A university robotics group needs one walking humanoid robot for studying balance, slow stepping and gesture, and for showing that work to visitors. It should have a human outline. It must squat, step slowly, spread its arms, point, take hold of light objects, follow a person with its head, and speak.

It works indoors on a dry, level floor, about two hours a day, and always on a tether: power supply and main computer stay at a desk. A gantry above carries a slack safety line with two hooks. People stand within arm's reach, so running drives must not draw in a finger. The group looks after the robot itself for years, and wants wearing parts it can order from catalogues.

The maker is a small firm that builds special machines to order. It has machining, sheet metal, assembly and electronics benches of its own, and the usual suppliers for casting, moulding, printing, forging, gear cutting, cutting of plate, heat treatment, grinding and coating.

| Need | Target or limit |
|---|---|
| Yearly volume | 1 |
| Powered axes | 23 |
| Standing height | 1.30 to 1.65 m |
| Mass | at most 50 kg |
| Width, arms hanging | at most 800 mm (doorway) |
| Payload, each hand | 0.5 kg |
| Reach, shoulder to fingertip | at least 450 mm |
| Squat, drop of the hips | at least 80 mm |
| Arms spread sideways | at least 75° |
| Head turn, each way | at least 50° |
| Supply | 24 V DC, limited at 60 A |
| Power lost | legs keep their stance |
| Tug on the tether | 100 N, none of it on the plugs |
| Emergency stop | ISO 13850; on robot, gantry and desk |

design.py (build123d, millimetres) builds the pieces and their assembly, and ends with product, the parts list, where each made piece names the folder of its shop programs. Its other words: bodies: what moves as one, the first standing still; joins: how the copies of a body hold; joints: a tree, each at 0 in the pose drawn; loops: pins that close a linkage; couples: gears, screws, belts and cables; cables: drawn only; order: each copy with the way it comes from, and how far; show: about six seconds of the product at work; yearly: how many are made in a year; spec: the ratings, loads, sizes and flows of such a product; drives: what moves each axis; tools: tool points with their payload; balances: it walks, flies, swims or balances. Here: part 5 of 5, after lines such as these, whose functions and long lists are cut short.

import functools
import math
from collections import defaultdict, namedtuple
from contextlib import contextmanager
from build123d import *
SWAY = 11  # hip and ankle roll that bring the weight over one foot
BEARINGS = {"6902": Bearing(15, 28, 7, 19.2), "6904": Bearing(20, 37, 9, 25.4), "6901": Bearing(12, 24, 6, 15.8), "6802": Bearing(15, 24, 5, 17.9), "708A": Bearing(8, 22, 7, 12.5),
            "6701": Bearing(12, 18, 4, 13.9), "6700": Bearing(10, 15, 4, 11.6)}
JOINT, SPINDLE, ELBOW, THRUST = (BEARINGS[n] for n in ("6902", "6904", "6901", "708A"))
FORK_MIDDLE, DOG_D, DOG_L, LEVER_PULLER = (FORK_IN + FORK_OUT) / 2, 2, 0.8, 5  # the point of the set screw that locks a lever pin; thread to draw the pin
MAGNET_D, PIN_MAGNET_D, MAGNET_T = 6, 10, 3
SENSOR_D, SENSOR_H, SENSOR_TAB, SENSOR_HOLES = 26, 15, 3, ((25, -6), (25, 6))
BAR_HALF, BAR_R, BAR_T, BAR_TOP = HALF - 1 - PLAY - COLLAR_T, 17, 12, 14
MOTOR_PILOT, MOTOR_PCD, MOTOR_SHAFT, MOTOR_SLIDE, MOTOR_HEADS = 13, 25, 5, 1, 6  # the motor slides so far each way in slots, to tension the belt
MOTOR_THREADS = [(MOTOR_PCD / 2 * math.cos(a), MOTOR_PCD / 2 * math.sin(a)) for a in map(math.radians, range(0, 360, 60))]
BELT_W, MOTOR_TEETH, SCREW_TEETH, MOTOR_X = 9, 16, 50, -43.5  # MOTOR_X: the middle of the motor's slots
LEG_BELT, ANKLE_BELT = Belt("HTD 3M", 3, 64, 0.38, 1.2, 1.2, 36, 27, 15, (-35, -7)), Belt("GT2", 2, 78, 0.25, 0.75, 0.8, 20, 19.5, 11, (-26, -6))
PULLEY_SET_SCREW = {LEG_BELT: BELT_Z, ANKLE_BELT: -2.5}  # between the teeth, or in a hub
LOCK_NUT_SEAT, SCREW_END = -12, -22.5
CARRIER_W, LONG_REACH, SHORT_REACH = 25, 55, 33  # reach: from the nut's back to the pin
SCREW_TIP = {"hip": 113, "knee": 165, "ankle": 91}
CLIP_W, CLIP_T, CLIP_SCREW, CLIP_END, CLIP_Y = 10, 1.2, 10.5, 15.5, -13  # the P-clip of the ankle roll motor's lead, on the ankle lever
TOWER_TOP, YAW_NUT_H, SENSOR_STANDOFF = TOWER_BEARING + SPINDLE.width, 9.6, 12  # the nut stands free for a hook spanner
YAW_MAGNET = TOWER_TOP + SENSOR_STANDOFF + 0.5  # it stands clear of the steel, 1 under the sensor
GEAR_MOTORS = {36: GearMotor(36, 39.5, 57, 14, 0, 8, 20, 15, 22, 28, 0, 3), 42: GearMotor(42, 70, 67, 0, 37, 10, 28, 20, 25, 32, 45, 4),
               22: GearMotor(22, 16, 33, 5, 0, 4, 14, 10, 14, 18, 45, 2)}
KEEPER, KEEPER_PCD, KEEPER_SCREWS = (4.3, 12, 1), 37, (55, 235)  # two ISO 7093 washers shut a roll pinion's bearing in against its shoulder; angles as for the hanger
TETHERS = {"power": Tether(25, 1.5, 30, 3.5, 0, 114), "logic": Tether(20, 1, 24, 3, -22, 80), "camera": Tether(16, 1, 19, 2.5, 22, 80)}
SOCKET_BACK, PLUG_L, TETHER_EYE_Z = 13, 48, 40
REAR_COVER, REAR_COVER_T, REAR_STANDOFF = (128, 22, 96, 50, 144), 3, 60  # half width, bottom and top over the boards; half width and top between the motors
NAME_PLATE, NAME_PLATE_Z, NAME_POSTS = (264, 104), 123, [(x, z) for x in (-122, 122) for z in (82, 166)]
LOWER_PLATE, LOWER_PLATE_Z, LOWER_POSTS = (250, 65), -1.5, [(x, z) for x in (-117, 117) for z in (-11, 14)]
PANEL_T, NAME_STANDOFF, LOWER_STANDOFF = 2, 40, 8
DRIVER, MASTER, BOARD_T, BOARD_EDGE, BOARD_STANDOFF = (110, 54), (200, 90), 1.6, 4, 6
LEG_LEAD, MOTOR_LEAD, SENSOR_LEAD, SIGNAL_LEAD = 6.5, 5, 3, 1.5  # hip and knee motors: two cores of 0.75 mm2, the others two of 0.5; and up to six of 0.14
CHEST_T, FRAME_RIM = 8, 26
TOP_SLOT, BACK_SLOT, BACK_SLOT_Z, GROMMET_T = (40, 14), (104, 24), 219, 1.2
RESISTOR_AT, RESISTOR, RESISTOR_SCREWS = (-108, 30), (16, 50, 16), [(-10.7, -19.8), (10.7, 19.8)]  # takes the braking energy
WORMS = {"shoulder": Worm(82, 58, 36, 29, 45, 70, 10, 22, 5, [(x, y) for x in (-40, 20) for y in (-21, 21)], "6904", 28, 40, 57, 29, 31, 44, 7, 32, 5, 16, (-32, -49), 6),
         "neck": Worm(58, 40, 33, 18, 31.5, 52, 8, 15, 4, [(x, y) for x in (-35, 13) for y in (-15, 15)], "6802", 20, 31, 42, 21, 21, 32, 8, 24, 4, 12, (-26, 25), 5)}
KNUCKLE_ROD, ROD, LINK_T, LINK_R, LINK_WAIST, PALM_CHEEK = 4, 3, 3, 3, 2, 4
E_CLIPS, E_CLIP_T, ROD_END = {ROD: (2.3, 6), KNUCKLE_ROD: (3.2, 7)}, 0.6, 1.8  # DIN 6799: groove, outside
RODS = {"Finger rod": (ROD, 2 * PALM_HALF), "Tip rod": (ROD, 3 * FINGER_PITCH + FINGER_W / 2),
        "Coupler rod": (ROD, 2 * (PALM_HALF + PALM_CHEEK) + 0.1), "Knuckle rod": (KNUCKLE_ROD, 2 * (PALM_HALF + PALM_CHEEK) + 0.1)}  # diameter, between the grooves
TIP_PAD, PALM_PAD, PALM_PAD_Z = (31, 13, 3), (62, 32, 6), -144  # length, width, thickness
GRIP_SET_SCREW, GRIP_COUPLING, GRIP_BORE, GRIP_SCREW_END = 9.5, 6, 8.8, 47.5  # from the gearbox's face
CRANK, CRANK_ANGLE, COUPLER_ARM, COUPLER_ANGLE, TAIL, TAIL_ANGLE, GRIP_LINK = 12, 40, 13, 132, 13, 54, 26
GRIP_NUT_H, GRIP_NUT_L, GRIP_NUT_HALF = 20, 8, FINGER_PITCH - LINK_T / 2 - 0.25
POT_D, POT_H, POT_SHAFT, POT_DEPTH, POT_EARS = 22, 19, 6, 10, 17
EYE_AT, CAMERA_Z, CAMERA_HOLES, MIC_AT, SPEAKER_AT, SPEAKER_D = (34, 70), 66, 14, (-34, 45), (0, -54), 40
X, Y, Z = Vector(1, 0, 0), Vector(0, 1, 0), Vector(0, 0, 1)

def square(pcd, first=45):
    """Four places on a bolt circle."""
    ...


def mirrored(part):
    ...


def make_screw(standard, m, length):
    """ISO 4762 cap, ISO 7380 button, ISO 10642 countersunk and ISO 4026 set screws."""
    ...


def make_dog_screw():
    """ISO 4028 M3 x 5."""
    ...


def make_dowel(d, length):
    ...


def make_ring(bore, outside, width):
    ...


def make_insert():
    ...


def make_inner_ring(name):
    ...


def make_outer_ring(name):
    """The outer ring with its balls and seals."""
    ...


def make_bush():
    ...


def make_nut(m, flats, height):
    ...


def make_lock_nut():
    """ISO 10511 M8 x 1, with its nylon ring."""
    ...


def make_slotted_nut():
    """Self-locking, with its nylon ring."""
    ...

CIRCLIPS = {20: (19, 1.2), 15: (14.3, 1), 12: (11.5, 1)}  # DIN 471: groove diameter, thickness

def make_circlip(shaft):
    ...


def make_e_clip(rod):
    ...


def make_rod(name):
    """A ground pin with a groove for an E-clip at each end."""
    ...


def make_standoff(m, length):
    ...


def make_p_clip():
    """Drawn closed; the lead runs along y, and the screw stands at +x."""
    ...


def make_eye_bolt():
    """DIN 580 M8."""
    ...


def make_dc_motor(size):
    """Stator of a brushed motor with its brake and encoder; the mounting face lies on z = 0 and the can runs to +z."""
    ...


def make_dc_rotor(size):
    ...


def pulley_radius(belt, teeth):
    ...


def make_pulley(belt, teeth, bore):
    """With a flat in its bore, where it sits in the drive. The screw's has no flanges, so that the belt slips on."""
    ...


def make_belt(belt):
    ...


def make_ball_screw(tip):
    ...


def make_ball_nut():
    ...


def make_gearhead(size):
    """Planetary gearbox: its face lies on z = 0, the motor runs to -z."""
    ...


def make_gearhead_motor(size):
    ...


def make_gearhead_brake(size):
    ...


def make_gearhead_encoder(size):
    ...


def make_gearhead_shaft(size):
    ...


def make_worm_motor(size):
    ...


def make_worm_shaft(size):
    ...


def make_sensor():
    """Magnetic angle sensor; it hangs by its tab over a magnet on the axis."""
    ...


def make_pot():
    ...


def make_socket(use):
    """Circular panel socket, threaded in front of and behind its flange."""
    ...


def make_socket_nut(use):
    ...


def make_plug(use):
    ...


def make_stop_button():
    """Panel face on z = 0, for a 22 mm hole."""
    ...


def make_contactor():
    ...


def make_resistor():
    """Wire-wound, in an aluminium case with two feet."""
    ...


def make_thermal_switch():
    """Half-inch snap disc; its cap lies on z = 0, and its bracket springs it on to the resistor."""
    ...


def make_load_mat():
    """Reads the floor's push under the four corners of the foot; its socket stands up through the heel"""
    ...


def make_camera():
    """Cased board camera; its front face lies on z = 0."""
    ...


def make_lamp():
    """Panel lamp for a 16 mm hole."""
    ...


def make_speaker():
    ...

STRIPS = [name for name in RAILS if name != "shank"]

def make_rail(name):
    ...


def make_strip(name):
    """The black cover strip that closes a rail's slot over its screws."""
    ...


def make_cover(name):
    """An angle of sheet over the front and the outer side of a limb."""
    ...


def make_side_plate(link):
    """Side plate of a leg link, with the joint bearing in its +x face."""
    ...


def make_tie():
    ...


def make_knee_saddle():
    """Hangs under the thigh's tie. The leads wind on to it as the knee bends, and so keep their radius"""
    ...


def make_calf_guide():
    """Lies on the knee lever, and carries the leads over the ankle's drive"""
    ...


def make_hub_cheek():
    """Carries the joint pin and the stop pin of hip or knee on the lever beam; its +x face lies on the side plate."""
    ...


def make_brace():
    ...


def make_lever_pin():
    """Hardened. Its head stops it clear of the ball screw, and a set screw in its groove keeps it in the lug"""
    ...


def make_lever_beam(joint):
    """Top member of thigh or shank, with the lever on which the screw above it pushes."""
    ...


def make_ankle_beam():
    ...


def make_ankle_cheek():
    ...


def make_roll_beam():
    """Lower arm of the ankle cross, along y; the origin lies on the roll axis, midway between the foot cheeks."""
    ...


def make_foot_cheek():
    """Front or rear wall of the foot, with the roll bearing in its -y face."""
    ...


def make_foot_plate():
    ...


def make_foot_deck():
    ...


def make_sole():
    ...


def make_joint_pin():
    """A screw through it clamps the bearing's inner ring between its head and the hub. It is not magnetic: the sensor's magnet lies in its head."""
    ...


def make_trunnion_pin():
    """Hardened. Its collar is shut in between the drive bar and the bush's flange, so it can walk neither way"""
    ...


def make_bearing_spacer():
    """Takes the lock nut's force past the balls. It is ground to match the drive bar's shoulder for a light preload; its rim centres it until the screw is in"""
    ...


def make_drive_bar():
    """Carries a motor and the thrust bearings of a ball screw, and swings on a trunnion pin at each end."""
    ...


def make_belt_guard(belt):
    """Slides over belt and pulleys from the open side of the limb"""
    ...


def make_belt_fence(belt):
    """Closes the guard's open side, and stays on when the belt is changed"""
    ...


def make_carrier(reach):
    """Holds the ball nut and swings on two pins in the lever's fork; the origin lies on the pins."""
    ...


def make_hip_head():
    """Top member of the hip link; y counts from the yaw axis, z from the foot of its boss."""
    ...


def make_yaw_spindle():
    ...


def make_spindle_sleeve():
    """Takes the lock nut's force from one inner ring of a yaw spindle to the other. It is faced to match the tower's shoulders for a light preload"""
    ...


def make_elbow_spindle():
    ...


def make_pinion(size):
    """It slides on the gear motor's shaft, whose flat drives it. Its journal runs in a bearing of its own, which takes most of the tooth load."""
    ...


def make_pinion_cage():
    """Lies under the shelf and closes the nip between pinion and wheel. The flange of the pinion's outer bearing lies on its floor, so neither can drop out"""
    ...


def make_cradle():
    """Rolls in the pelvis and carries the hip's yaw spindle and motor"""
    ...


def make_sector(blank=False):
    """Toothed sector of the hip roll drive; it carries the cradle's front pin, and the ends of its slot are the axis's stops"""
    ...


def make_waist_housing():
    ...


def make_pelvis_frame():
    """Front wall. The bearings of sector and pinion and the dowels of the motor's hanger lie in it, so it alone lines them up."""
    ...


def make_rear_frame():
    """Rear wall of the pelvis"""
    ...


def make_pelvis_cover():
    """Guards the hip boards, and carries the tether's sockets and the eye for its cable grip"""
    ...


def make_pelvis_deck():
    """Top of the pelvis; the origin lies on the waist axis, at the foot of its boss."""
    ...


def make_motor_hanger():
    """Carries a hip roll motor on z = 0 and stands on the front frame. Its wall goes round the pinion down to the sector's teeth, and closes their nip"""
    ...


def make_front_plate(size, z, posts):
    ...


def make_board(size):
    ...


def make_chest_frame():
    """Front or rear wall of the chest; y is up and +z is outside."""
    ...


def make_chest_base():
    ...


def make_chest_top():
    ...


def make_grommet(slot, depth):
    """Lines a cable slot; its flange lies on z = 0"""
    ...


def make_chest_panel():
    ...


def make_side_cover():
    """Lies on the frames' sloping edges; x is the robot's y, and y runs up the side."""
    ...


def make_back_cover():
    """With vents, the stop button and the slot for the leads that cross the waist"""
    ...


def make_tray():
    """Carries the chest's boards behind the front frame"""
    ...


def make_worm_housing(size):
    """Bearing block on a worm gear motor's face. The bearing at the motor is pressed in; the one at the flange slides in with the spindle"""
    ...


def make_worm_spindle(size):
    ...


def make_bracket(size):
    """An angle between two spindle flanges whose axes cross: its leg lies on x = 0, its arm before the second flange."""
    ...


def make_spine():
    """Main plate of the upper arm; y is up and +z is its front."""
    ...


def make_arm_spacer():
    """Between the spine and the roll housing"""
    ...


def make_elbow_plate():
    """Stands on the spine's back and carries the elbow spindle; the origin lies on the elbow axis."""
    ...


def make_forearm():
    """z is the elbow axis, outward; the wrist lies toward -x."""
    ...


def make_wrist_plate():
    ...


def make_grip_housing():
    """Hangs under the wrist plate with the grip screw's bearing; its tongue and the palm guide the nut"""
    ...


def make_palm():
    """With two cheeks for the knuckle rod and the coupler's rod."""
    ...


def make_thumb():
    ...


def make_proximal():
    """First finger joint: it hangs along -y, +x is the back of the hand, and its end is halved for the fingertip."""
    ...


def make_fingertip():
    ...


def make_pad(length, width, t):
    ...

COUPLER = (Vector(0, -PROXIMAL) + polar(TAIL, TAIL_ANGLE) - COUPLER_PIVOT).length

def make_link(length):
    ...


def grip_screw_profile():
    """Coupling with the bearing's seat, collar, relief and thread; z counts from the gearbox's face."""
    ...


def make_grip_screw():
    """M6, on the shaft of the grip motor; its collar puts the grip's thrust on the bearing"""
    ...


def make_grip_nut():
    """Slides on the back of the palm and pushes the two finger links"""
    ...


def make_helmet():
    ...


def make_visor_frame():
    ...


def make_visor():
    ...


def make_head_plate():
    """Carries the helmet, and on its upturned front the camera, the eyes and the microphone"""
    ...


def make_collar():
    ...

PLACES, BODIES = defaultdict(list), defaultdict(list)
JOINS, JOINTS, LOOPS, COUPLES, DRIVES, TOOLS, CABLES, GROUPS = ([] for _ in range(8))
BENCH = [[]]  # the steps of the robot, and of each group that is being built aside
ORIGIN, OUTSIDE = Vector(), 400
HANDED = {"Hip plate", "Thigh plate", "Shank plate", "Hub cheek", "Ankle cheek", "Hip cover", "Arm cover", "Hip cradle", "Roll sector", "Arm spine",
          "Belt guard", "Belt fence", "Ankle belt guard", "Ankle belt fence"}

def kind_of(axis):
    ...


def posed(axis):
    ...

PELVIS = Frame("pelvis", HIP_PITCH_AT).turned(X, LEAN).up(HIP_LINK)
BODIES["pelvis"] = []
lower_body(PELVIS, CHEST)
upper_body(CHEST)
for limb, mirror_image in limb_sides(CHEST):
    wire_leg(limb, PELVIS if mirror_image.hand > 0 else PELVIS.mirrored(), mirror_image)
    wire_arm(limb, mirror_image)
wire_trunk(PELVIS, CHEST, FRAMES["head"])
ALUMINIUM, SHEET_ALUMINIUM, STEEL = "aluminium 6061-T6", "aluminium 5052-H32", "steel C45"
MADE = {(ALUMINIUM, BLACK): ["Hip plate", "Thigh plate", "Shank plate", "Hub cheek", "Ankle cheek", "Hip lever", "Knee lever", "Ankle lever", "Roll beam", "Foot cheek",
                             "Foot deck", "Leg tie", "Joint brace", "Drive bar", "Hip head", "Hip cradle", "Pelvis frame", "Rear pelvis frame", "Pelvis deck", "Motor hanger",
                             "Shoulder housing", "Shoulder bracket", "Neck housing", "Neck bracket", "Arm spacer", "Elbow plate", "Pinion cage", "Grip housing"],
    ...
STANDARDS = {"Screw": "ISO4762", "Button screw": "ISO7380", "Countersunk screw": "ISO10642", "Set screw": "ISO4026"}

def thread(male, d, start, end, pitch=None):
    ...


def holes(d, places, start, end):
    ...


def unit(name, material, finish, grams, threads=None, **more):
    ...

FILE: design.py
def bought_pieces():
    """Motors, pulleys, sensors and plugs have the sizes of their class; holes and sockets follow the maker's sheet once one is chosen"""
    pieces = {"Insert M4": {"bought": "INSERT M4x6"}, "Lock nut M8x1": {"bought": "ISO10511 M8x1"},
              "Thin nut M8": {"bought": "ISO4035 M8"}, **{f"E-clip {groove}": {"bought": f"DIN6799 {groove}", "flexible": True} for groove, _ in E_CLIPS.values()}}
    for piece in PLACES:
        family, _, size = piece.rpartition(" ")
        if family in STANDARDS:
            pieces[piece] = {"bought": f"{STANDARDS[family]} {size}"}
    for piece, d in (("Magnet", MAGNET_D), ("Pin magnet", PIN_MAGNET_D)):
        pieces[piece] = unit(f"diametrically magnetised disc magnet {d} x {MAGNET_T}, N35H, for on-axis angle sensors", "neodymium", "nickel", round(0.0059 * d * d * MAGNET_T, 1))
    for d, length in ((3, 10), (5, 16), (5, 30), (6, 20), (8, 20)):
        pieces[f"Dowel {d}x{length}"] = unit(f"hardened dowel pin {d} m6 x {length}, steel, ISO 8734", "hardened steel, 60 HRC", "ground steel", round(0.00616 * d * d * length, 2))
    for name in BEARINGS:
        own = {"6904": ("ball bearing 6904-2RS, 20 x 37 x 9", 26, 11), "708A": ("angular contact ball bearing 708A, 8 x 22 x 7", 8, 4),
               "6701": ("flanged ball bearing F6701-2RS, 12 x 18 x 4, flange 19.5 x 0.8", 2.3, 1), "6700": ("ball bearing 6700-2RS, 10 x 15 x 4", 1.2, 0.7)}.get(name)
        for k, ring in enumerate(("outer", "inner"), 1):
            pieces[f"Bearing {name} {ring}"] = unit(own[0], "bearing steel", "steel", own[k]) if own else {"bought": f"BEARING {name}"}
    large = "dc motor 40 mm, 24 V, 104 W, 3400 rpm, 0.2 N m, encoder, power-off brake 0.3 N m"
    for size, motor, grams in (("hip", large, 520), ("knee", large, 520), ("ankle", "dc motor 30 mm, 24 V, 62 W, 6900 rpm, 0.085 N m, encoder, power-off permanent-magnet brake 0.14 N m", 300)):
        screw, tip = f"ball screw and nut 10 x 2, thread {SCREW_TIP[size] - BAR_TOP} long, 2.4 kN", SCREW_TIP[size]
        pieces[f"{size.title()} motor"] = unit(motor, "steel", "black paint", 0.75 * grams, holes(3, MOTOR_THREADS, 0, 6))
        pieces[f"{size.title()} rotor"] = unit(motor, "steel", "steel", 0.25 * grams)
        pieces[f"{size.title()} ball screw"] = unit(screw, "bearing steel", "bright steel", round(0.55 * tip + 8), [thread(True, 8, Z * SCREW_END, Z * (LOCK_NUT_SEAT + 2), 1)])
        pieces[f"{size.title()} ball nut"] = unit(screw, "bearing steel", "grey steel", 49)
    for belt, names, grams in ((LEG_BELT, ("Motor pulley", "Screw pulley", "Timing belt"), (4.5, 35, 3.8)), (ANKLE_BELT, ("Ankle motor pulley", "Ankle screw pulley", "Ankle timing belt"), (3, 18, 2))):
        rim, z = max(MOTOR_SHAFT, round(pulley_radius(belt, MOTOR_TEETH) - belt.groove, 1)), PULLEY_SET_SCREW[belt]
        pieces[names[0]] = unit(f"timing pulley {belt.name}, {MOTOR_TEETH} teeth, {BELT_W} mm belt, flanged, D bore {MOTOR_SHAFT}", "aluminium", "aluminium", grams[0],
                                [thread(False, 3, (rim, 0, z), (MOTOR_SHAFT / 2 - 0.5, 0, z))])
        pieces[names[1]] = unit(f"timing pulley {belt.name}, {SCREW_TEETH} teeth, {BELT_W} mm belt, D bore {THRUST.bore}", "aluminium", "aluminium", grams[1])
        pieces[names[2]] = unit(f"timing belt round-tooth {belt.pitch} mm, {BELT_W} wide, endless, {belt.pitch * belt.teeth} long, {belt.teeth} teeth", "rubber", "black rubber", grams[2], flexible=True)
    for size, name, grams in ((42, "24 V, 104 W, 66:1, 51 rpm, 9 N m, power-off brake 0.3 N m", (440, 400, 90, 22)), (36, "24 V, 60 rpm, 3 N m, encoder", (182, 212, 15, 11)),
                              (22, "24 V, 1500 rpm, 0.07 N m, encoder", (28, 62, 4, 2))):
        g, name = GEAR_MOTORS[size], f"planetary gear motor {size} mm, {name}, keyed socket"
        pieces[f"Gear motor {size} gearbox"] = unit(name, "steel and zinc", "steel", grams[0], holes(g.screw, square(g.pcd, g.first), 0, -2 * g.screw - 1))
        pieces[f"Gear motor {size} motor"] = unit(name, "zinc steel", "black paint", grams[1])
        pieces[f"Gear motor {size} shaft"] = unit(name, STEEL, "steel", grams[3])
        if g.brake:
            pieces[f"Gear motor {size} brake"] = unit(name, "steel", "black paint", grams[2])
        else:
            pieces[f"Gear motor {size} encoder"] = unit(name, "ABS", "light grey plastic", grams[2])
    for size, name, grams in (("shoulder", "worm gear motor 24 V 40 W, 10 rpm, 10 N m, 82 x 58, through shaft 10 mm, its tail recessed for a magnet", (760, 35)),
                              ("neck", "worm gear motor 24 V 14 W, 16 rpm, 3 N m, 58 x 40, through shaft 8 mm, its tail recessed for a magnet", (340, 18))):
        w = WORMS[size]
        threads = holes(w.screw, w.holes, 0, -2 * w.screw) + holes(3, [(-x, y) for x, y in SENSOR_HOLES], -w.box_h, 7 - w.box_h)
        pieces[f"{size.title()} worm motor"], pieces[f"{size.title()} worm shaft"] = unit(name, "zinc and steel", "dark grey paint", grams[0], threads), unit(name, STEEL, "steel", grams[1])
    for shaft, (groove, t) in CIRCLIPS.items():
        pieces[f"Circlip {shaft}"] = unit(f"circlip DIN 471 for a {shaft} mm shaft, {t} thick", "spring steel", "blackened spring steel", round(shaft / 18, 1), flexible=True)
    for m, length, flats, grams in ((3, BOARD_STANDOFF, 5.5, 1.4), (3, SENSOR_STANDOFF, 5.5, 2.6), (3, RESISTOR[2], 5.5, 3.4), (4, LOWER_STANDOFF, 7, 3), (4, NAME_STANDOFF, 7, 14), (4, REAR_STANDOFF, 7, 20)):
        threads = [thread(True, m, ORIGIN, Z * -2 * m), thread(False, m, Z * length, Z * max(1, length - 8))]
        pieces[f"Standoff M{m}x{length}"] = unit(f"brass hexagon standoff M{m} x {length} with a stud of {2 * m}, {flats} across flats", "brass", "brass", grams, threads)
    for piece, (d, length) in RODS.items():
        pieces[piece] = unit(f"hardened pivot pin {d} g6 with two grooves for E-clips, {length:g} between them", "hardened shaft steel", "steel", round(0.0062 * d * d * (length + 2 * ROD_END), 1))
    for use, poles, grams in (("power", "2 poles, 80 A", 48), ("logic", "12 poles, 5 A", 28), ("camera", "4 poles, shielded, USB", 16)):
        t = TETHERS[use]
        size, threads = f"M{t.d}x{t.pitch:g}", [thread(True, t.d, Z * -1, Z * -SOCKET_BACK, t.pitch), thread(True, t.d, Z * 3, Z * 12, t.pitch)]
        pieces[f"{use.title()} socket"] = unit(f"circular panel socket {size}, {poles}", "zinc", "nickel", grams, threads)
        pieces[f"{use.title()} socket nut"] = unit(f"hex lock nut {size}, {t.flats} across flats, {t.nut:g} high", "brass", "nickel", round(grams / 6), [thread(False, t.d, ORIGIN, Z * t.nut, t.pitch)])
        pieces[f"{use.title()} plug"] = unit(f"circular cable plug {size}, keyed, {poles}", "zinc", "black paint", 1.5 * grams, [thread(False, t.d, Z * 3, Z * 12, t.pitch)])
    pot, stop, lamp = "servo-mount potentiometer 22 mm, 10k linear, shaft 6", "emergency stop button 22 mm, 40 mm head, short body, 2 NC", "signal lamp 16 mm, 24 V LED, blue, 20 mA"
    camera_holes = [(x, y) for x in (-CAMERA_HOLES, CAMERA_HOLES) for y in (-CAMERA_HOLES, CAMERA_HOLES)]
    return pieces | {
        "Bush": unit("flanged plain bush 6 x 8 x 8, flange 12, plastic", "filled pa6 with solid lubricant", "dark grey plastic", 0.35),
        "Dog screw": unit("socket set screw with dog point ISO 4028 M3 x 5, 45H", "steel 45H", "black steel", 0.2, [thread(True, 3, ORIGIN, Z * (DOG_L - 5))]),
        "P-clip": unit(f"nylon P-clip {MOTOR_LEAD} mm, {CLIP_W} wide, M4, black", "pa6", "black plastic", 0.6, flexible=True),
        "Thermal switch": unit("bimetal disc thermostat, 100 C, opens when hot, 10 A", "phenolic and aluminium", "black plastic", 6),
        "Lock nut KM4": unit("self-locking slotted nut GUK M20 x 1, 32 x 9.6", "steel", "zinc steel", 24, [thread(False, 20, ORIGIN, Z * YAW_NUT_H, 1)]),
        "Pin screw": unit("socket head cap screw ISO 4762 M5 x 16, stainless A4-80, not magnetic", "stainless steel 316", "stainless steel", 4.4, [thread(True, 5, ORIGIN, Z * -16)]),
        "Keeper washer": unit("large washer ISO 7093 M4, 4.3 x 12 x 1", "steel", "zinc steel", 0.8),
        "Finger spacer": unit("round spacer M3 x 3, bore 3.2, outside 6, nylon", "pa6", "black plastic", 0.1),
        "Load mat": unit("force-sensing resistor mat 1 thick, 4 zones of 1000 N, 5-pole socket", "PET", "black plastic", 40),
        "Brake resistor": unit("aluminium-cased power resistor 4.7 ohm, 50 W", "aluminium", "aluminium", 32),
        "Angle sensor": unit("magnetic angle sensor 12 bit, 3.3 V, analogue, 26 mm", "PBT", "black plastic", 14),
        "Potentiometer": unit(pot, "PBT", "#2f6fc0 plastic", 16), "Potentiometer shaft": unit(pot, "stainless steel", "steel", 4),
        "Contactor": unit("dc contactor 24 V coil, 100 A", "PBT", "black plastic", 190),
        "Stop button": unit(stop, "pa6", "red plastic", 56, [thread(True, 22, Z * -0.5, Z * -14, 1.5)]),
        "Stop button nut": unit(stop, "pa6", "grey plastic", 4, [thread(False, 22, ORIGIN, Z * 6, 1.5)]),
        "Eye bolt": unit("eye bolt DIN580 M8, 140 kg, steel C15E, zinc-plated", "forged steel C15E", "zinc steel", 47, [thread(True, 8, ORIGIN, Z * -13)]),
        "Camera": unit("cased USB camera 38 x 38, 5 V, 0.2 A", "aluminium", "black paint", 45, holes(3, camera_holes, 0, -6)),
        "Eye lamp": unit(lamp, "PC", "#2850ff plastic", 9, [thread(True, 16, ORIGIN, Z * -12, 1)]),
        "Lamp nut": unit("hex lock nut M16x1, 19 across flats, 2.5 high", "brass", "nickel", 3, [thread(False, 16, ORIGIN, Z * 2.5, 1)]),
        "Microphone": unit("electret microphone capsule 9.7 x 6.7, pads, -40 dB", "aluminium", "aluminium", 0.8),
        "Loudspeaker": unit("loudspeaker 40 mm, 8 ohm, 2 W", "steel", "black paint", 22)}


def made_pieces():
    pieces = {}
    for (material, finish), names in MADE.items():
        for piece in (f"{name} {twin}".strip() for name in names for twin in ("AB" if name in HANDED else " ")):
            pieces[piece] = {"folder": piece.lower().replace(" ", "_"), "material": material, "finish": finish}
    for piece in ["Visor frame"] + [f"{name.title()} strip" for name in STRIPS]:
        pieces[piece]["flexible"] = True
    pieces["Helmet"]["inside"] = "black paint"
    pieces["Yaw spindle"]["threads"] = [thread(True, 20, Z * (TOWER_TOP + 1), Z * (YAW_MAGNET - 1.5), 1)]
    pieces["Grip screw"]["threads"] = [thread(True, 6, Z * grip_screw_profile()[7][1], Z * GRIP_SCREW_END)]
    pieces["Grip nut"]["threads"] = [thread(False, 6, Z * -GRIP_NUT_L / 2, Z * GRIP_NUT_L / 2)]
    return pieces


def copies(piece, shape):
    return [place * shape for place in PLACES[piece]]


def pose(seconds, **angles):
    moves = {name.replace("_", " "): angle for name, angle in angles.items()}
    axes = [d["joint"] for d in DRIVES]
    return {"move": {axis: moves.get(axis, moves.get(kind_of(axis))) - posed(axis) for axis in axes if axis in moves or kind_of(axis) in moves}, "seconds": seconds}


if __name__ == "__main__":
    assembly = Compound(children=[
        *copies("Hip plate A", make_side_plate("hip")),  # Hip plate A
        *copies("Hip plate B", mirrored(make_side_plate("hip"))),  # Hip plate B
        *copies("Thigh plate A", make_side_plate("thigh")),  # Thigh plate A
        *copies("Thigh plate B", mirrored(make_side_plate("thigh"))),  # Thigh plate B
        *copies("Shank plate A", make_side_plate("shank")),  # Shank plate A
        *copies("Shank plate B", mirrored(make_side_plate("shank"))),  # Shank plate B
        *copies("Hub cheek A", make_hub_cheek()),  # Hub cheek A
        *copies("Hub cheek B", mirrored(make_hub_cheek())),  # Hub cheek B
        *copies("Ankle cheek A", make_ankle_cheek()),  # Ankle cheek A
        *copies("Ankle cheek B", mirrored(make_ankle_cheek())),  # Ankle cheek B
        *copies("Hip lever", make_lever_beam("hip")),  # Hip lever
        *copies("Knee lever", make_lever_beam("knee")),  # Knee lever
        *copies("Ankle lever", make_ankle_beam()),  # Ankle lever
        *copies("Roll beam", make_roll_beam()),  # Roll beam
        *copies("Foot cheek", make_foot_cheek()),  # Foot cheek
        *copies("Foot deck", make_foot_deck()),  # Foot deck
        *copies("Leg tie", make_tie()),  # Leg tie
        *copies("Joint brace", make_brace()),  # Joint brace
        *copies("Drive bar", make_drive_bar()),  # Drive bar
        *copies("Hip head", make_hip_head()),  # Hip head
        *copies("Hip cradle A", make_cradle()),  # Hip cradle A
        *copies("Hip cradle B", mirrored(make_cradle())),  # Hip cradle B
        *copies("Pelvis frame", make_pelvis_frame()),  # Pelvis frame
        *copies("Rear pelvis frame", make_rear_frame()),  # Rear pelvis frame
        *copies("Pelvis deck", make_pelvis_deck()),  # Pelvis deck
        *copies("Motor hanger", make_motor_hanger()),  # Motor hanger
        *copies("Shoulder housing", make_worm_housing("shoulder")),  # Shoulder housing
        *copies("Shoulder bracket", make_bracket("shoulder")),  # Shoulder bracket
        *copies("Neck housing", make_worm_housing("neck")),  # Neck housing
        *copies("Neck bracket", make_bracket("neck")),  # Neck bracket
        *copies("Arm spacer", make_arm_spacer()),  # Arm spacer
        *copies("Elbow plate", make_elbow_plate()),  # Elbow plate
        *copies("Pinion cage", make_pinion_cage()),  # Pinion cage
        *copies("Grip housing", make_grip_housing()),  # Grip housing
        *copies("Foot plate", make_foot_plate()),  # Foot plate
        *copies("Waist housing", make_waist_housing()),  # Waist housing
        *copies("Chest frame", make_chest_frame()),  # Chest frame
        *copies("Chest base", make_chest_base()),  # Chest base
        *copies("Chest top", make_chest_top()),  # Chest top
        *copies("Chest panel", make_chest_panel()),  # Chest panel
        *copies("Board tray", make_tray()),  # Board tray
        *copies("Arm spine A", make_spine()),  # Arm spine A
        *copies("Arm spine B", mirrored(make_spine())),  # Arm spine B
        *copies("Forearm", make_forearm()),  # Forearm
        *copies("Wrist plate", make_wrist_plate()),  # Wrist plate
        *copies("Palm", make_palm()),  # Palm
        *copies("Thumb", make_thumb()),  # Thumb
        *copies("Finger", make_proximal()),  # Finger
        *copies("Fingertip", make_fingertip()),  # Fingertip
        *copies("Hip rail", make_rail("hip")),  # Hip rail
        *copies("Thigh rail", make_rail("thigh")),  # Thigh rail
        *copies("Shank rail", make_rail("shank")),  # Shank rail
        *copies("Arm rail", make_rail("arm")),  # Arm rail
        *copies("Top rail", make_rail("top")),  # Top rail
        *copies("Low rail", make_rail("low")),  # Low rail
        *copies("Hip cover A", make_cover("hip")),  # Hip cover A
        *copies("Hip cover B", mirrored(make_cover("hip"))),  # Hip cover B
        *copies("Thigh cover", make_cover("thigh")),  # Thigh cover
        *copies("Shank cover", make_cover("shank")),  # Shank cover
        *copies("Arm cover A", make_cover("arm")),  # Arm cover A
        *copies("Arm cover B", mirrored(make_cover("arm"))),  # Arm cover B
        *copies("Side cover", make_side_cover()),  # Side cover
        *copies("Back cover", make_back_cover()),  # Back cover
        *copies("Name plate", make_front_plate(NAME_PLATE, NAME_PLATE_Z, NAME_POSTS)),  # Name plate
        *copies("Lower plate", make_front_plate(LOWER_PLATE, LOWER_PLATE_Z, LOWER_POSTS)),  # Lower plate
        *copies("Head plate", make_head_plate()),  # Head plate
        *copies("Pelvis cover", make_pelvis_cover()),  # Pelvis cover
        *copies("Hip strip", make_strip("hip")),  # Hip strip
        *copies("Thigh strip", make_strip("thigh")),  # Thigh strip
        *copies("Arm strip", make_strip("arm")),  # Arm strip
        *copies("Top strip", make_strip("top")),  # Top strip
        *copies("Low strip", make_strip("low")),  # Low strip
        *copies("Yaw spindle", make_yaw_spindle()),  # Yaw spindle
        *copies("Spindle sleeve", make_spindle_sleeve()),  # Spindle sleeve
        *copies("Elbow spindle", make_elbow_spindle()),  # Elbow spindle
        *copies("Shoulder spindle", make_worm_spindle("shoulder")),  # Shoulder spindle
        *copies("Neck spindle", make_worm_spindle("neck")),  # Neck spindle
        *copies("Grip screw", make_grip_screw()),  # Grip screw
        *copies("Pinion 18", make_pinion(36)),  # Pinion 18
        *copies("Pinion 20", make_pinion(42)),  # Pinion 20
        *copies("Joint pin", make_joint_pin()),  # Joint pin
        *copies("Lever pin", make_lever_pin()),  # Lever pin
        *copies("Trunnion pin", make_trunnion_pin()),  # Trunnion pin
        *copies("Bearing spacer", make_bearing_spacer()),  # Bearing spacer
        *copies("Roll sector A", make_sector()),  # Roll sector A
        *copies("Roll sector B", mirrored(make_sector())),  # Roll sector B
        *copies("Finger link", make_link(GRIP_LINK)),  # Finger link
        *copies("Finger coupler", make_link(COUPLER)),  # Finger coupler
        *copies("Long carrier", make_carrier(LONG_REACH)),  # Long carrier
        *copies("Short carrier", make_carrier(SHORT_REACH)),  # Short carrier
        *copies("Grip nut", make_grip_nut()),  # Grip nut
        *copies("Sole", make_sole()),  # Sole
        *copies("Finger pad", make_pad(*TIP_PAD)),  # Finger pad
        *copies("Palm pad", make_pad(*PALM_PAD)),  # Palm pad
        *copies("Helmet", make_helmet()),  # Helmet
        *copies("Collar", make_collar()),  # Collar
        *copies("Visor frame", make_visor_frame()),  # Visor frame
        *copies("Belt guard A", make_belt_guard(LEG_BELT)),  # Belt guard A
        *copies("Belt guard B", mirrored(make_belt_guard(LEG_BELT))),  # Belt guard B
        *copies("Belt fence A", make_belt_fence(LEG_BELT)),  # Belt fence A
        *copies("Belt fence B", mirrored(make_belt_fence(LEG_BELT))),  # Belt fence B
        *copies("Ankle belt guard A", make_belt_guard(ANKLE_BELT)),  # Ankle belt guard A
        *copies("Ankle belt guard B", mirrored(make_belt_guard(ANKLE_BELT))),  # Ankle belt guard B
        *copies("Ankle belt fence A", make_belt_fence(ANKLE_BELT)),  # Ankle belt fence A
        *copies("Ankle belt fence B", mirrored(make_belt_fence(ANKLE_BELT))),  # Ankle belt fence B
        *copies("Knee saddle", make_knee_saddle()),  # Knee saddle
        *copies("Calf guide", make_calf_guide()),  # Calf guide
        *copies("Top grommet", make_grommet(TOP_SLOT, CHEST_T)),  # Top grommet
        *copies("Back grommet", make_grommet(BACK_SLOT, CHEST_T / 2)),  # Back grommet
        *copies("Visor", make_visor()),  # Visor
        *copies("Driver board", make_board(DRIVER)),  # Driver board
        *copies("Master board", make_board(MASTER)),  # Master board
        *copies("Angle sensor", make_sensor()),  # Angle sensor
        *copies("Ankle ball nut", make_ball_nut()),  # Ankle ball nut
        *copies("Ankle ball screw", make_ball_screw(SCREW_TIP["ankle"])),  # Ankle ball screw
        *copies("Ankle motor", make_dc_motor("ankle")),  # Ankle motor
        *copies("Ankle motor pulley", make_pulley(ANKLE_BELT, MOTOR_TEETH, MOTOR_SHAFT)),  # Ankle motor pulley
        *copies("Ankle rotor", make_dc_rotor("ankle")),  # Ankle rotor
        *copies("Ankle screw pulley", make_pulley(ANKLE_BELT, SCREW_TEETH, THRUST.bore)),  # Ankle screw pulley
        *copies("Ankle timing belt", make_belt(ANKLE_BELT)),  # Ankle timing belt
        *copies("Bearing 6700 inner", make_inner_ring("6700")),  # Bearing 6700 inner
        *copies("Bearing 6700 outer", make_outer_ring("6700")),  # Bearing 6700 outer
        *copies("Bearing 6701 inner", make_inner_ring("6701")),  # Bearing 6701 inner
        *copies("Bearing 6701 outer", make_outer_ring("6701")),  # Bearing 6701 outer
        *copies("Bearing 6802 inner", make_inner_ring("6802")),  # Bearing 6802 inner
        *copies("Bearing 6802 outer", make_outer_ring("6802")),  # Bearing 6802 outer
        *copies("Bearing 6901 inner", make_inner_ring("6901")),  # Bearing 6901 inner
        *copies("Bearing 6901 outer", make_outer_ring("6901")),  # Bearing 6901 outer
        *copies("Bearing 6902 inner", make_inner_ring("6902")),  # Bearing 6902 inner
        *copies("Bearing 6902 outer", make_outer_ring("6902")),  # Bearing 6902 outer
        *copies("Bearing 6904 inner", make_inner_ring("6904")),  # Bearing 6904 inner
        *copies("Bearing 6904 outer", make_outer_ring("6904")),  # Bearing 6904 outer
        *copies("Bearing 708A inner", make_inner_ring("708A")),  # Bearing 708A inner
        *copies("Bearing 708A outer", make_outer_ring("708A")),  # Bearing 708A outer
        *copies("Brake resistor", make_resistor()),  # Brake resistor
        *copies("Bush", make_bush()),  # Bush
        *copies("Button screw M3x8", make_screw("ISO7380", 3, 8)),  # Button screw M3x8
        *copies("Button screw M4x10", make_screw("ISO7380", 4, 10)),  # Button screw M4x10
        *copies("Button screw M4x8", make_screw("ISO7380", 4, 8)),  # Button screw M4x8
        *copies("Camera", make_camera()),  # Camera
        *copies("Camera plug", make_plug("camera")),  # Camera plug
        *copies("Camera socket", make_socket("camera")),  # Camera socket
        *copies("Camera socket nut", make_socket_nut("camera")),  # Camera socket nut
        *copies("Circlip 12", make_circlip(12)),  # Circlip 12
        *copies("Circlip 15", make_circlip(15)),  # Circlip 15
        *copies("Circlip 20", make_circlip(20)),  # Circlip 20
        *copies("Contactor", make_contactor()),  # Contactor
        *copies("Countersunk screw M3x10", make_screw("ISO10642", 3, 10)),  # Countersunk screw M3x10
        *copies("Countersunk screw M3x8", make_screw("ISO10642", 3, 8)),  # Countersunk screw M3x8
        *copies("Countersunk screw M4x16", make_screw("ISO10642", 4, 16)),  # Countersunk screw M4x16
        *copies("Countersunk screw M4x20", make_screw("ISO10642", 4, 20)),  # Countersunk screw M4x20
        *copies("Countersunk screw M5x16", make_screw("ISO10642", 5, 16)),  # Countersunk screw M5x16
        *copies("Countersunk screw M5x20", make_screw("ISO10642", 5, 20)),  # Countersunk screw M5x20
        *copies("Countersunk screw M6x20", make_screw("ISO10642", 6, 20)),  # Countersunk screw M6x20
        *copies("Coupler rod", make_rod("Coupler rod")),  # Coupler rod
        *copies("Dog screw", make_dog_screw()),  # Dog screw
        *copies("Dowel 3x10", make_dowel(3, 10)),  # Dowel 3x10
        *copies("Dowel 5x16", make_dowel(5, 16)),  # Dowel 5x16
        *copies("Dowel 5x30", make_dowel(5, 30)),  # Dowel 5x30
        *copies("Dowel 6x20", make_dowel(6, 20)),  # Dowel 6x20
        *copies("Dowel 8x20", make_dowel(8, 20)),  # Dowel 8x20
        *copies("E-clip 2.3", make_e_clip(ROD)),  # E-clip 2.3
        *copies("E-clip 3.2", make_e_clip(KNUCKLE_ROD)),  # E-clip 3.2
        *copies("Eye bolt", make_eye_bolt()),  # Eye bolt
        *copies("Eye lamp", make_lamp()),  # Eye lamp
        *copies("Finger rod", make_rod("Finger rod")),  # Finger rod
        *copies("Finger spacer", make_ring(3.2, 6, LINK_T)),  # Finger spacer
        *copies("Gear motor 22 encoder", make_gearhead_encoder(22)),  # Gear motor 22 encoder
        *copies("Gear motor 22 gearbox", make_gearhead(22)),  # Gear motor 22 gearbox
        *copies("Gear motor 22 motor", make_gearhead_motor(22)),  # Gear motor 22 motor
        *copies("Gear motor 22 shaft", make_gearhead_shaft(22)),  # Gear motor 22 shaft
        *copies("Gear motor 36 encoder", make_gearhead_encoder(36)),  # Gear motor 36 encoder
        *copies("Gear motor 36 gearbox", make_gearhead(36)),  # Gear motor 36 gearbox
        *copies("Gear motor 36 motor", make_gearhead_motor(36)),  # Gear motor 36 motor
        *copies("Gear motor 36 shaft", make_gearhead_shaft(36)),  # Gear motor 36 shaft
        *copies("Gear motor 42 brake", make_gearhead_brake(42)),  # Gear motor 42 brake
        *copies("Gear motor 42 gearbox", make_gearhead(42)),  # Gear motor 42 gearbox
        *copies("Gear motor 42 motor", make_gearhead_motor(42)),  # Gear motor 42 motor
        *copies("Gear motor 42 shaft", make_gearhead_shaft(42)),  # Gear motor 42 shaft
        *copies("Hip ball nut", make_ball_nut()),  # Hip ball nut
        *copies("Hip ball screw", make_ball_screw(SCREW_TIP["hip"])),  # Hip ball screw
        *copies("Hip motor", make_dc_motor("hip")),  # Hip motor
        *copies("Hip rotor", make_dc_rotor("hip")),  # Hip rotor
        *copies("Insert M4", make_insert()),  # Insert M4
        *copies("Keeper washer", make_ring(*KEEPER)),  # Keeper washer
        *copies("Knee ball nut", make_ball_nut()),  # Knee ball nut
        *copies("Knee ball screw", make_ball_screw(SCREW_TIP["knee"])),  # Knee ball screw
        *copies("Knee motor", make_dc_motor("knee")),  # Knee motor
        *copies("Knee rotor", make_dc_rotor("knee")),  # Knee rotor
        *copies("Knuckle rod", make_rod("Knuckle rod")),  # Knuckle rod
        *copies("Lamp nut", make_nut(16, 19, 2.5)),  # Lamp nut
        *copies("Load mat", make_load_mat()),  # Load mat
        *copies("Lock nut KM4", make_slotted_nut()),  # Lock nut KM4
        *copies("Lock nut M8x1", make_lock_nut()),  # Lock nut M8x1
        *copies("Logic plug", make_plug("logic")),  # Logic plug
        *copies("Logic socket", make_socket("logic")),  # Logic socket
        *copies("Logic socket nut", make_socket_nut("logic")),  # Logic socket nut
        *copies("Loudspeaker", make_speaker()),  # Loudspeaker
        *copies("Magnet", make_ring(0, MAGNET_D, MAGNET_T)),  # Magnet
        *copies("Microphone", make_ring(0, 9.7, 6.7)),  # Microphone
        *copies("Motor pulley", make_pulley(LEG_BELT, MOTOR_TEETH, MOTOR_SHAFT)),  # Motor pulley
        *copies("Neck worm motor", make_worm_motor("neck")),  # Neck worm motor
        *copies("Neck worm shaft", make_worm_shaft("neck")),  # Neck worm shaft
        *copies("P-clip", make_p_clip()),  # P-clip
        *copies("Pin magnet", make_ring(0, PIN_MAGNET_D, MAGNET_T)),  # Pin magnet
        *copies("Pin screw", make_screw("ISO4762", 5, 16)),  # Pin screw
        *copies("Potentiometer", make_pot()),  # Potentiometer

        *copies("Potentiometer shaft", make_dowel(POT_SHAFT, 19.9)),  # Potentiometer shaft
        *copies("Power plug", make_plug("power")),  # Power plug
        *copies("Power socket", make_socket("power")),  # Power socket
        *copies("Power socket nut", make_socket_nut("power")),  # Power socket nut
        *copies("Screw M2x8", make_screw("ISO4762", 2, 8)),  # Screw M2x8
        *copies("Screw M3x12", make_screw("ISO4762", 3, 12)),  # Screw M3x12
        *copies("Screw M3x6", make_screw("ISO4762", 3, 6)),  # Screw M3x6
        *copies("Screw M3x8", make_screw("ISO4762", 3, 8)),  # Screw M3x8
        *copies("Screw M4x10", make_screw("ISO4762", 4, 10)),  # Screw M4x10
        *copies("Screw M4x12", make_screw("ISO4762", 4, 12)),  # Screw M4x12
        *copies("Screw M4x16", make_screw("ISO4762", 4, 16)),  # Screw M4x16
        *copies("Screw M4x20", make_screw("ISO4762", 4, 20)),  # Screw M4x20
        *copies("Screw M4x25", make_screw("ISO4762", 4, 25)),  # Screw M4x25
        *copies("Screw M4x8", make_screw("ISO4762", 4, 8)),  # Screw M4x8
        *copies("Screw M5x10", make_screw("ISO4762", 5, 10)),  # Screw M5x10
        *copies("Screw M5x12", make_screw("ISO4762", 5, 12)),  # Screw M5x12
        *copies("Screw M5x16", make_screw("ISO4762", 5, 16)),  # Screw M5x16
        *copies("Screw M5x25", make_screw("ISO4762", 5, 25)),  # Screw M5x25
        *copies("Screw M5x30", make_screw("ISO4762", 5, 30)),  # Screw M5x30
        *copies("Screw M6x16", make_screw("ISO4762", 6, 16)),  # Screw M6x16
        *copies("Screw M6x25", make_screw("ISO4762", 6, 25)),  # Screw M6x25
        *copies("Screw M6x35", make_screw("ISO4762", 6, 35)),  # Screw M6x35
        *copies("Screw pulley", make_pulley(LEG_BELT, SCREW_TEETH, THRUST.bore)),  # Screw pulley
        *copies("Set screw M3x3", make_screw("ISO4026", 3, 3)),  # Set screw M3x3
        *copies("Set screw M4x4", make_screw("ISO4026", 4, 4)),  # Set screw M4x4
        *copies("Set screw M5x5", make_screw("ISO4026", 5, 5)),  # Set screw M5x5
        *copies("Shoulder worm motor", make_worm_motor("shoulder")),  # Shoulder worm motor
        *copies("Shoulder worm shaft", make_worm_shaft("shoulder")),  # Shoulder worm shaft
        *copies("Standoff M3x12", make_standoff(3, 12)),  # Standoff M3x12
        *copies("Standoff M3x16", make_standoff(3, 16)),  # Standoff M3x16
        *copies("Standoff M3x6", make_standoff(3, 6)),  # Standoff M3x6
        *copies("Standoff M4x40", make_standoff(4, 40)),  # Standoff M4x40
        *copies("Standoff M4x60", make_standoff(4, 60)),  # Standoff M4x60
        *copies("Standoff M4x8", make_standoff(4, 8)),  # Standoff M4x8
        *copies("Stop button", make_stop_button()),  # Stop button
        *copies("Stop button nut", make_ring(22, 29, 6)),  # Stop button nut
        *copies("Thermal switch", make_thermal_switch()),  # Thermal switch
        *copies("Thin nut M8", make_nut(8, 13, 4)),  # Thin nut M8
        *copies("Timing belt", make_belt(LEG_BELT)),  # Timing belt
        *copies("Tip rod", make_rod("Tip rod")),  # Tip rod
    ])

product = {
    "name": "AKINCI-1 research humanoid",
    "yearly": 1,
    "pieces": made_pieces() | bought_pieces(),
    "bodies": dict(BODIES),
    "joins": JOINS,  # screws in metal go in with medium thread locker, and the grip screw is greased
    "joints": JOINTS,
    "loops": LOOPS,
    "couples": COUPLES,
    "drives": DRIVES,
    "tools": TOOLS,
    "balances": True,  # by the master board's gyro and the soles' load mats; on trial it hangs from a safety line on the two eye bolts of its back
    # Rails, from the supply on the gantry through three tether plugs of three sizes; a cable grip takes the tether's pull to the eye on the pelvis cover:
    #   24 V motors, from a supply that is fused and limited at 60 A: power socket, contactor, master board; the return runs straight to the socket.
    #     Both 10 mm2 cores are bolted with ring lugs to the master board's two M5 terminals, 85 A each; all motors at rated torque take 52 A.
    #     A leg takes 19 A with all six motors at rated torque: 30 A fuse, XT60 plugs, 2.5 mm2 to both its boards. An arm with neck or waist takes 6.3 A: 15 A fuse, 1.5 mm2.
    #     Each bridge has an 8 A fuse of its own, for its motor's lead and plug. A bus loses its sheath 40 mm before its plugs, where its cores bend singly.
    #     Above 28 V a chopper on the master board puts the braking energy into the resistor, through a 7.5 A fuse, also when the contactor is open.
    #   24 V brakes, 2.3 A: from the motor rail through a 3 A fuse and the stop relay's second contact, and along the buses to the eight screw drives and both hip rolls
    #   24 V logic, 2 A, with the CAN pair, sound and the stop loop: logic socket, master board; 5 V and 3.3 V are made on each board
    #     The motor rail backs it up through a diode; on the master board, which feeds the stop loop and the eye lamps from it, also through a 1 A fuse.
    #   5 V and USB, 0.2 A: camera socket, camera
    # Each limb has two driver boards in a chain. Each has three bridges (40 V transistors, 5 V gate drivers, 10 A Schottky freewheel diodes; the largest motors take 4.3 A rated and 7 A peak),
    #   three encoder and angle inputs, a switch for its brakes and an input for a load mat.
    #   hip boards: hip roll, hip yaw, hip pitch, and two brakes          thigh boards: knee, ankle pitch, ankle roll, their brakes, and the load mat
    #   shoulder boards: shoulder pitch, shoulder roll, neck pan (left) or tilt (right)          forearm boards: grip, elbow, waist (right)
    # Stop loop: buttons on gantry and desk, both contacts of the one on the back, and the brake resistor's thermal switch lie in series with the contactor's coil (0.15 A) and the stop relay.
    #   Any of them, a pulled logic plug or the watchdog cuts drives and brake feed in hardware; they stay off until the desk's reset button is pressed.
    # The master board's head plug feeds the two eye lamps (24 V, 20 mA each) and the loudspeaker (5 V amplifier), and takes the microphone.
    # A lead is one cable with all its cores (motor, encoder and brake; supply, return and signals). Leads are tied to the frame with cable ties
    #   beside each plug and on both sides of each joint; the ties, the cable grip and the plugs on the leads are not drawn
    "cables": CABLES,
    "order": GROUPS + BENCH[0],
    "show": [pose(1.6, hip_pitch=60, knee=80, ankle_pitch=36, shoulder_pitch=70, elbow=60, grip=10, neck_pan=0, neck_tilt=-15),
             pose(1.6, left_hip_pitch=25, left_knee=37, left_ankle_pitch=17, left_hip_roll=-SWAY, left_ankle_roll=SWAY,
                  right_hip_pitch=20, right_knee=22, right_ankle_pitch=7, right_hip_roll=SWAY, right_ankle_roll=-SWAY,
                  shoulder_pitch=30, shoulder_roll=70, elbow=20, grip=95, neck_pan=-40, neck_tilt=5, waist=-15),
             pose(1.3, right_hip_pitch=48, right_knee=66, right_ankle_pitch=23, right_hip_yaw=10,
                  right_shoulder_pitch=85, right_shoulder_roll=25, right_grip=20, neck_pan=20, waist=15),
             pose(1, right_hip_pitch=20, right_knee=22, right_ankle_pitch=7, right_hip_yaw=0, left_shoulder_roll=40, left_grip=50, waist=0),
             {"move": {d["joint"]: 0 for d in DRIVES}, "seconds": 1.2}],
    "spec": {"size": [None, None, 1450], "grams": 42000, "volts": 24},
}
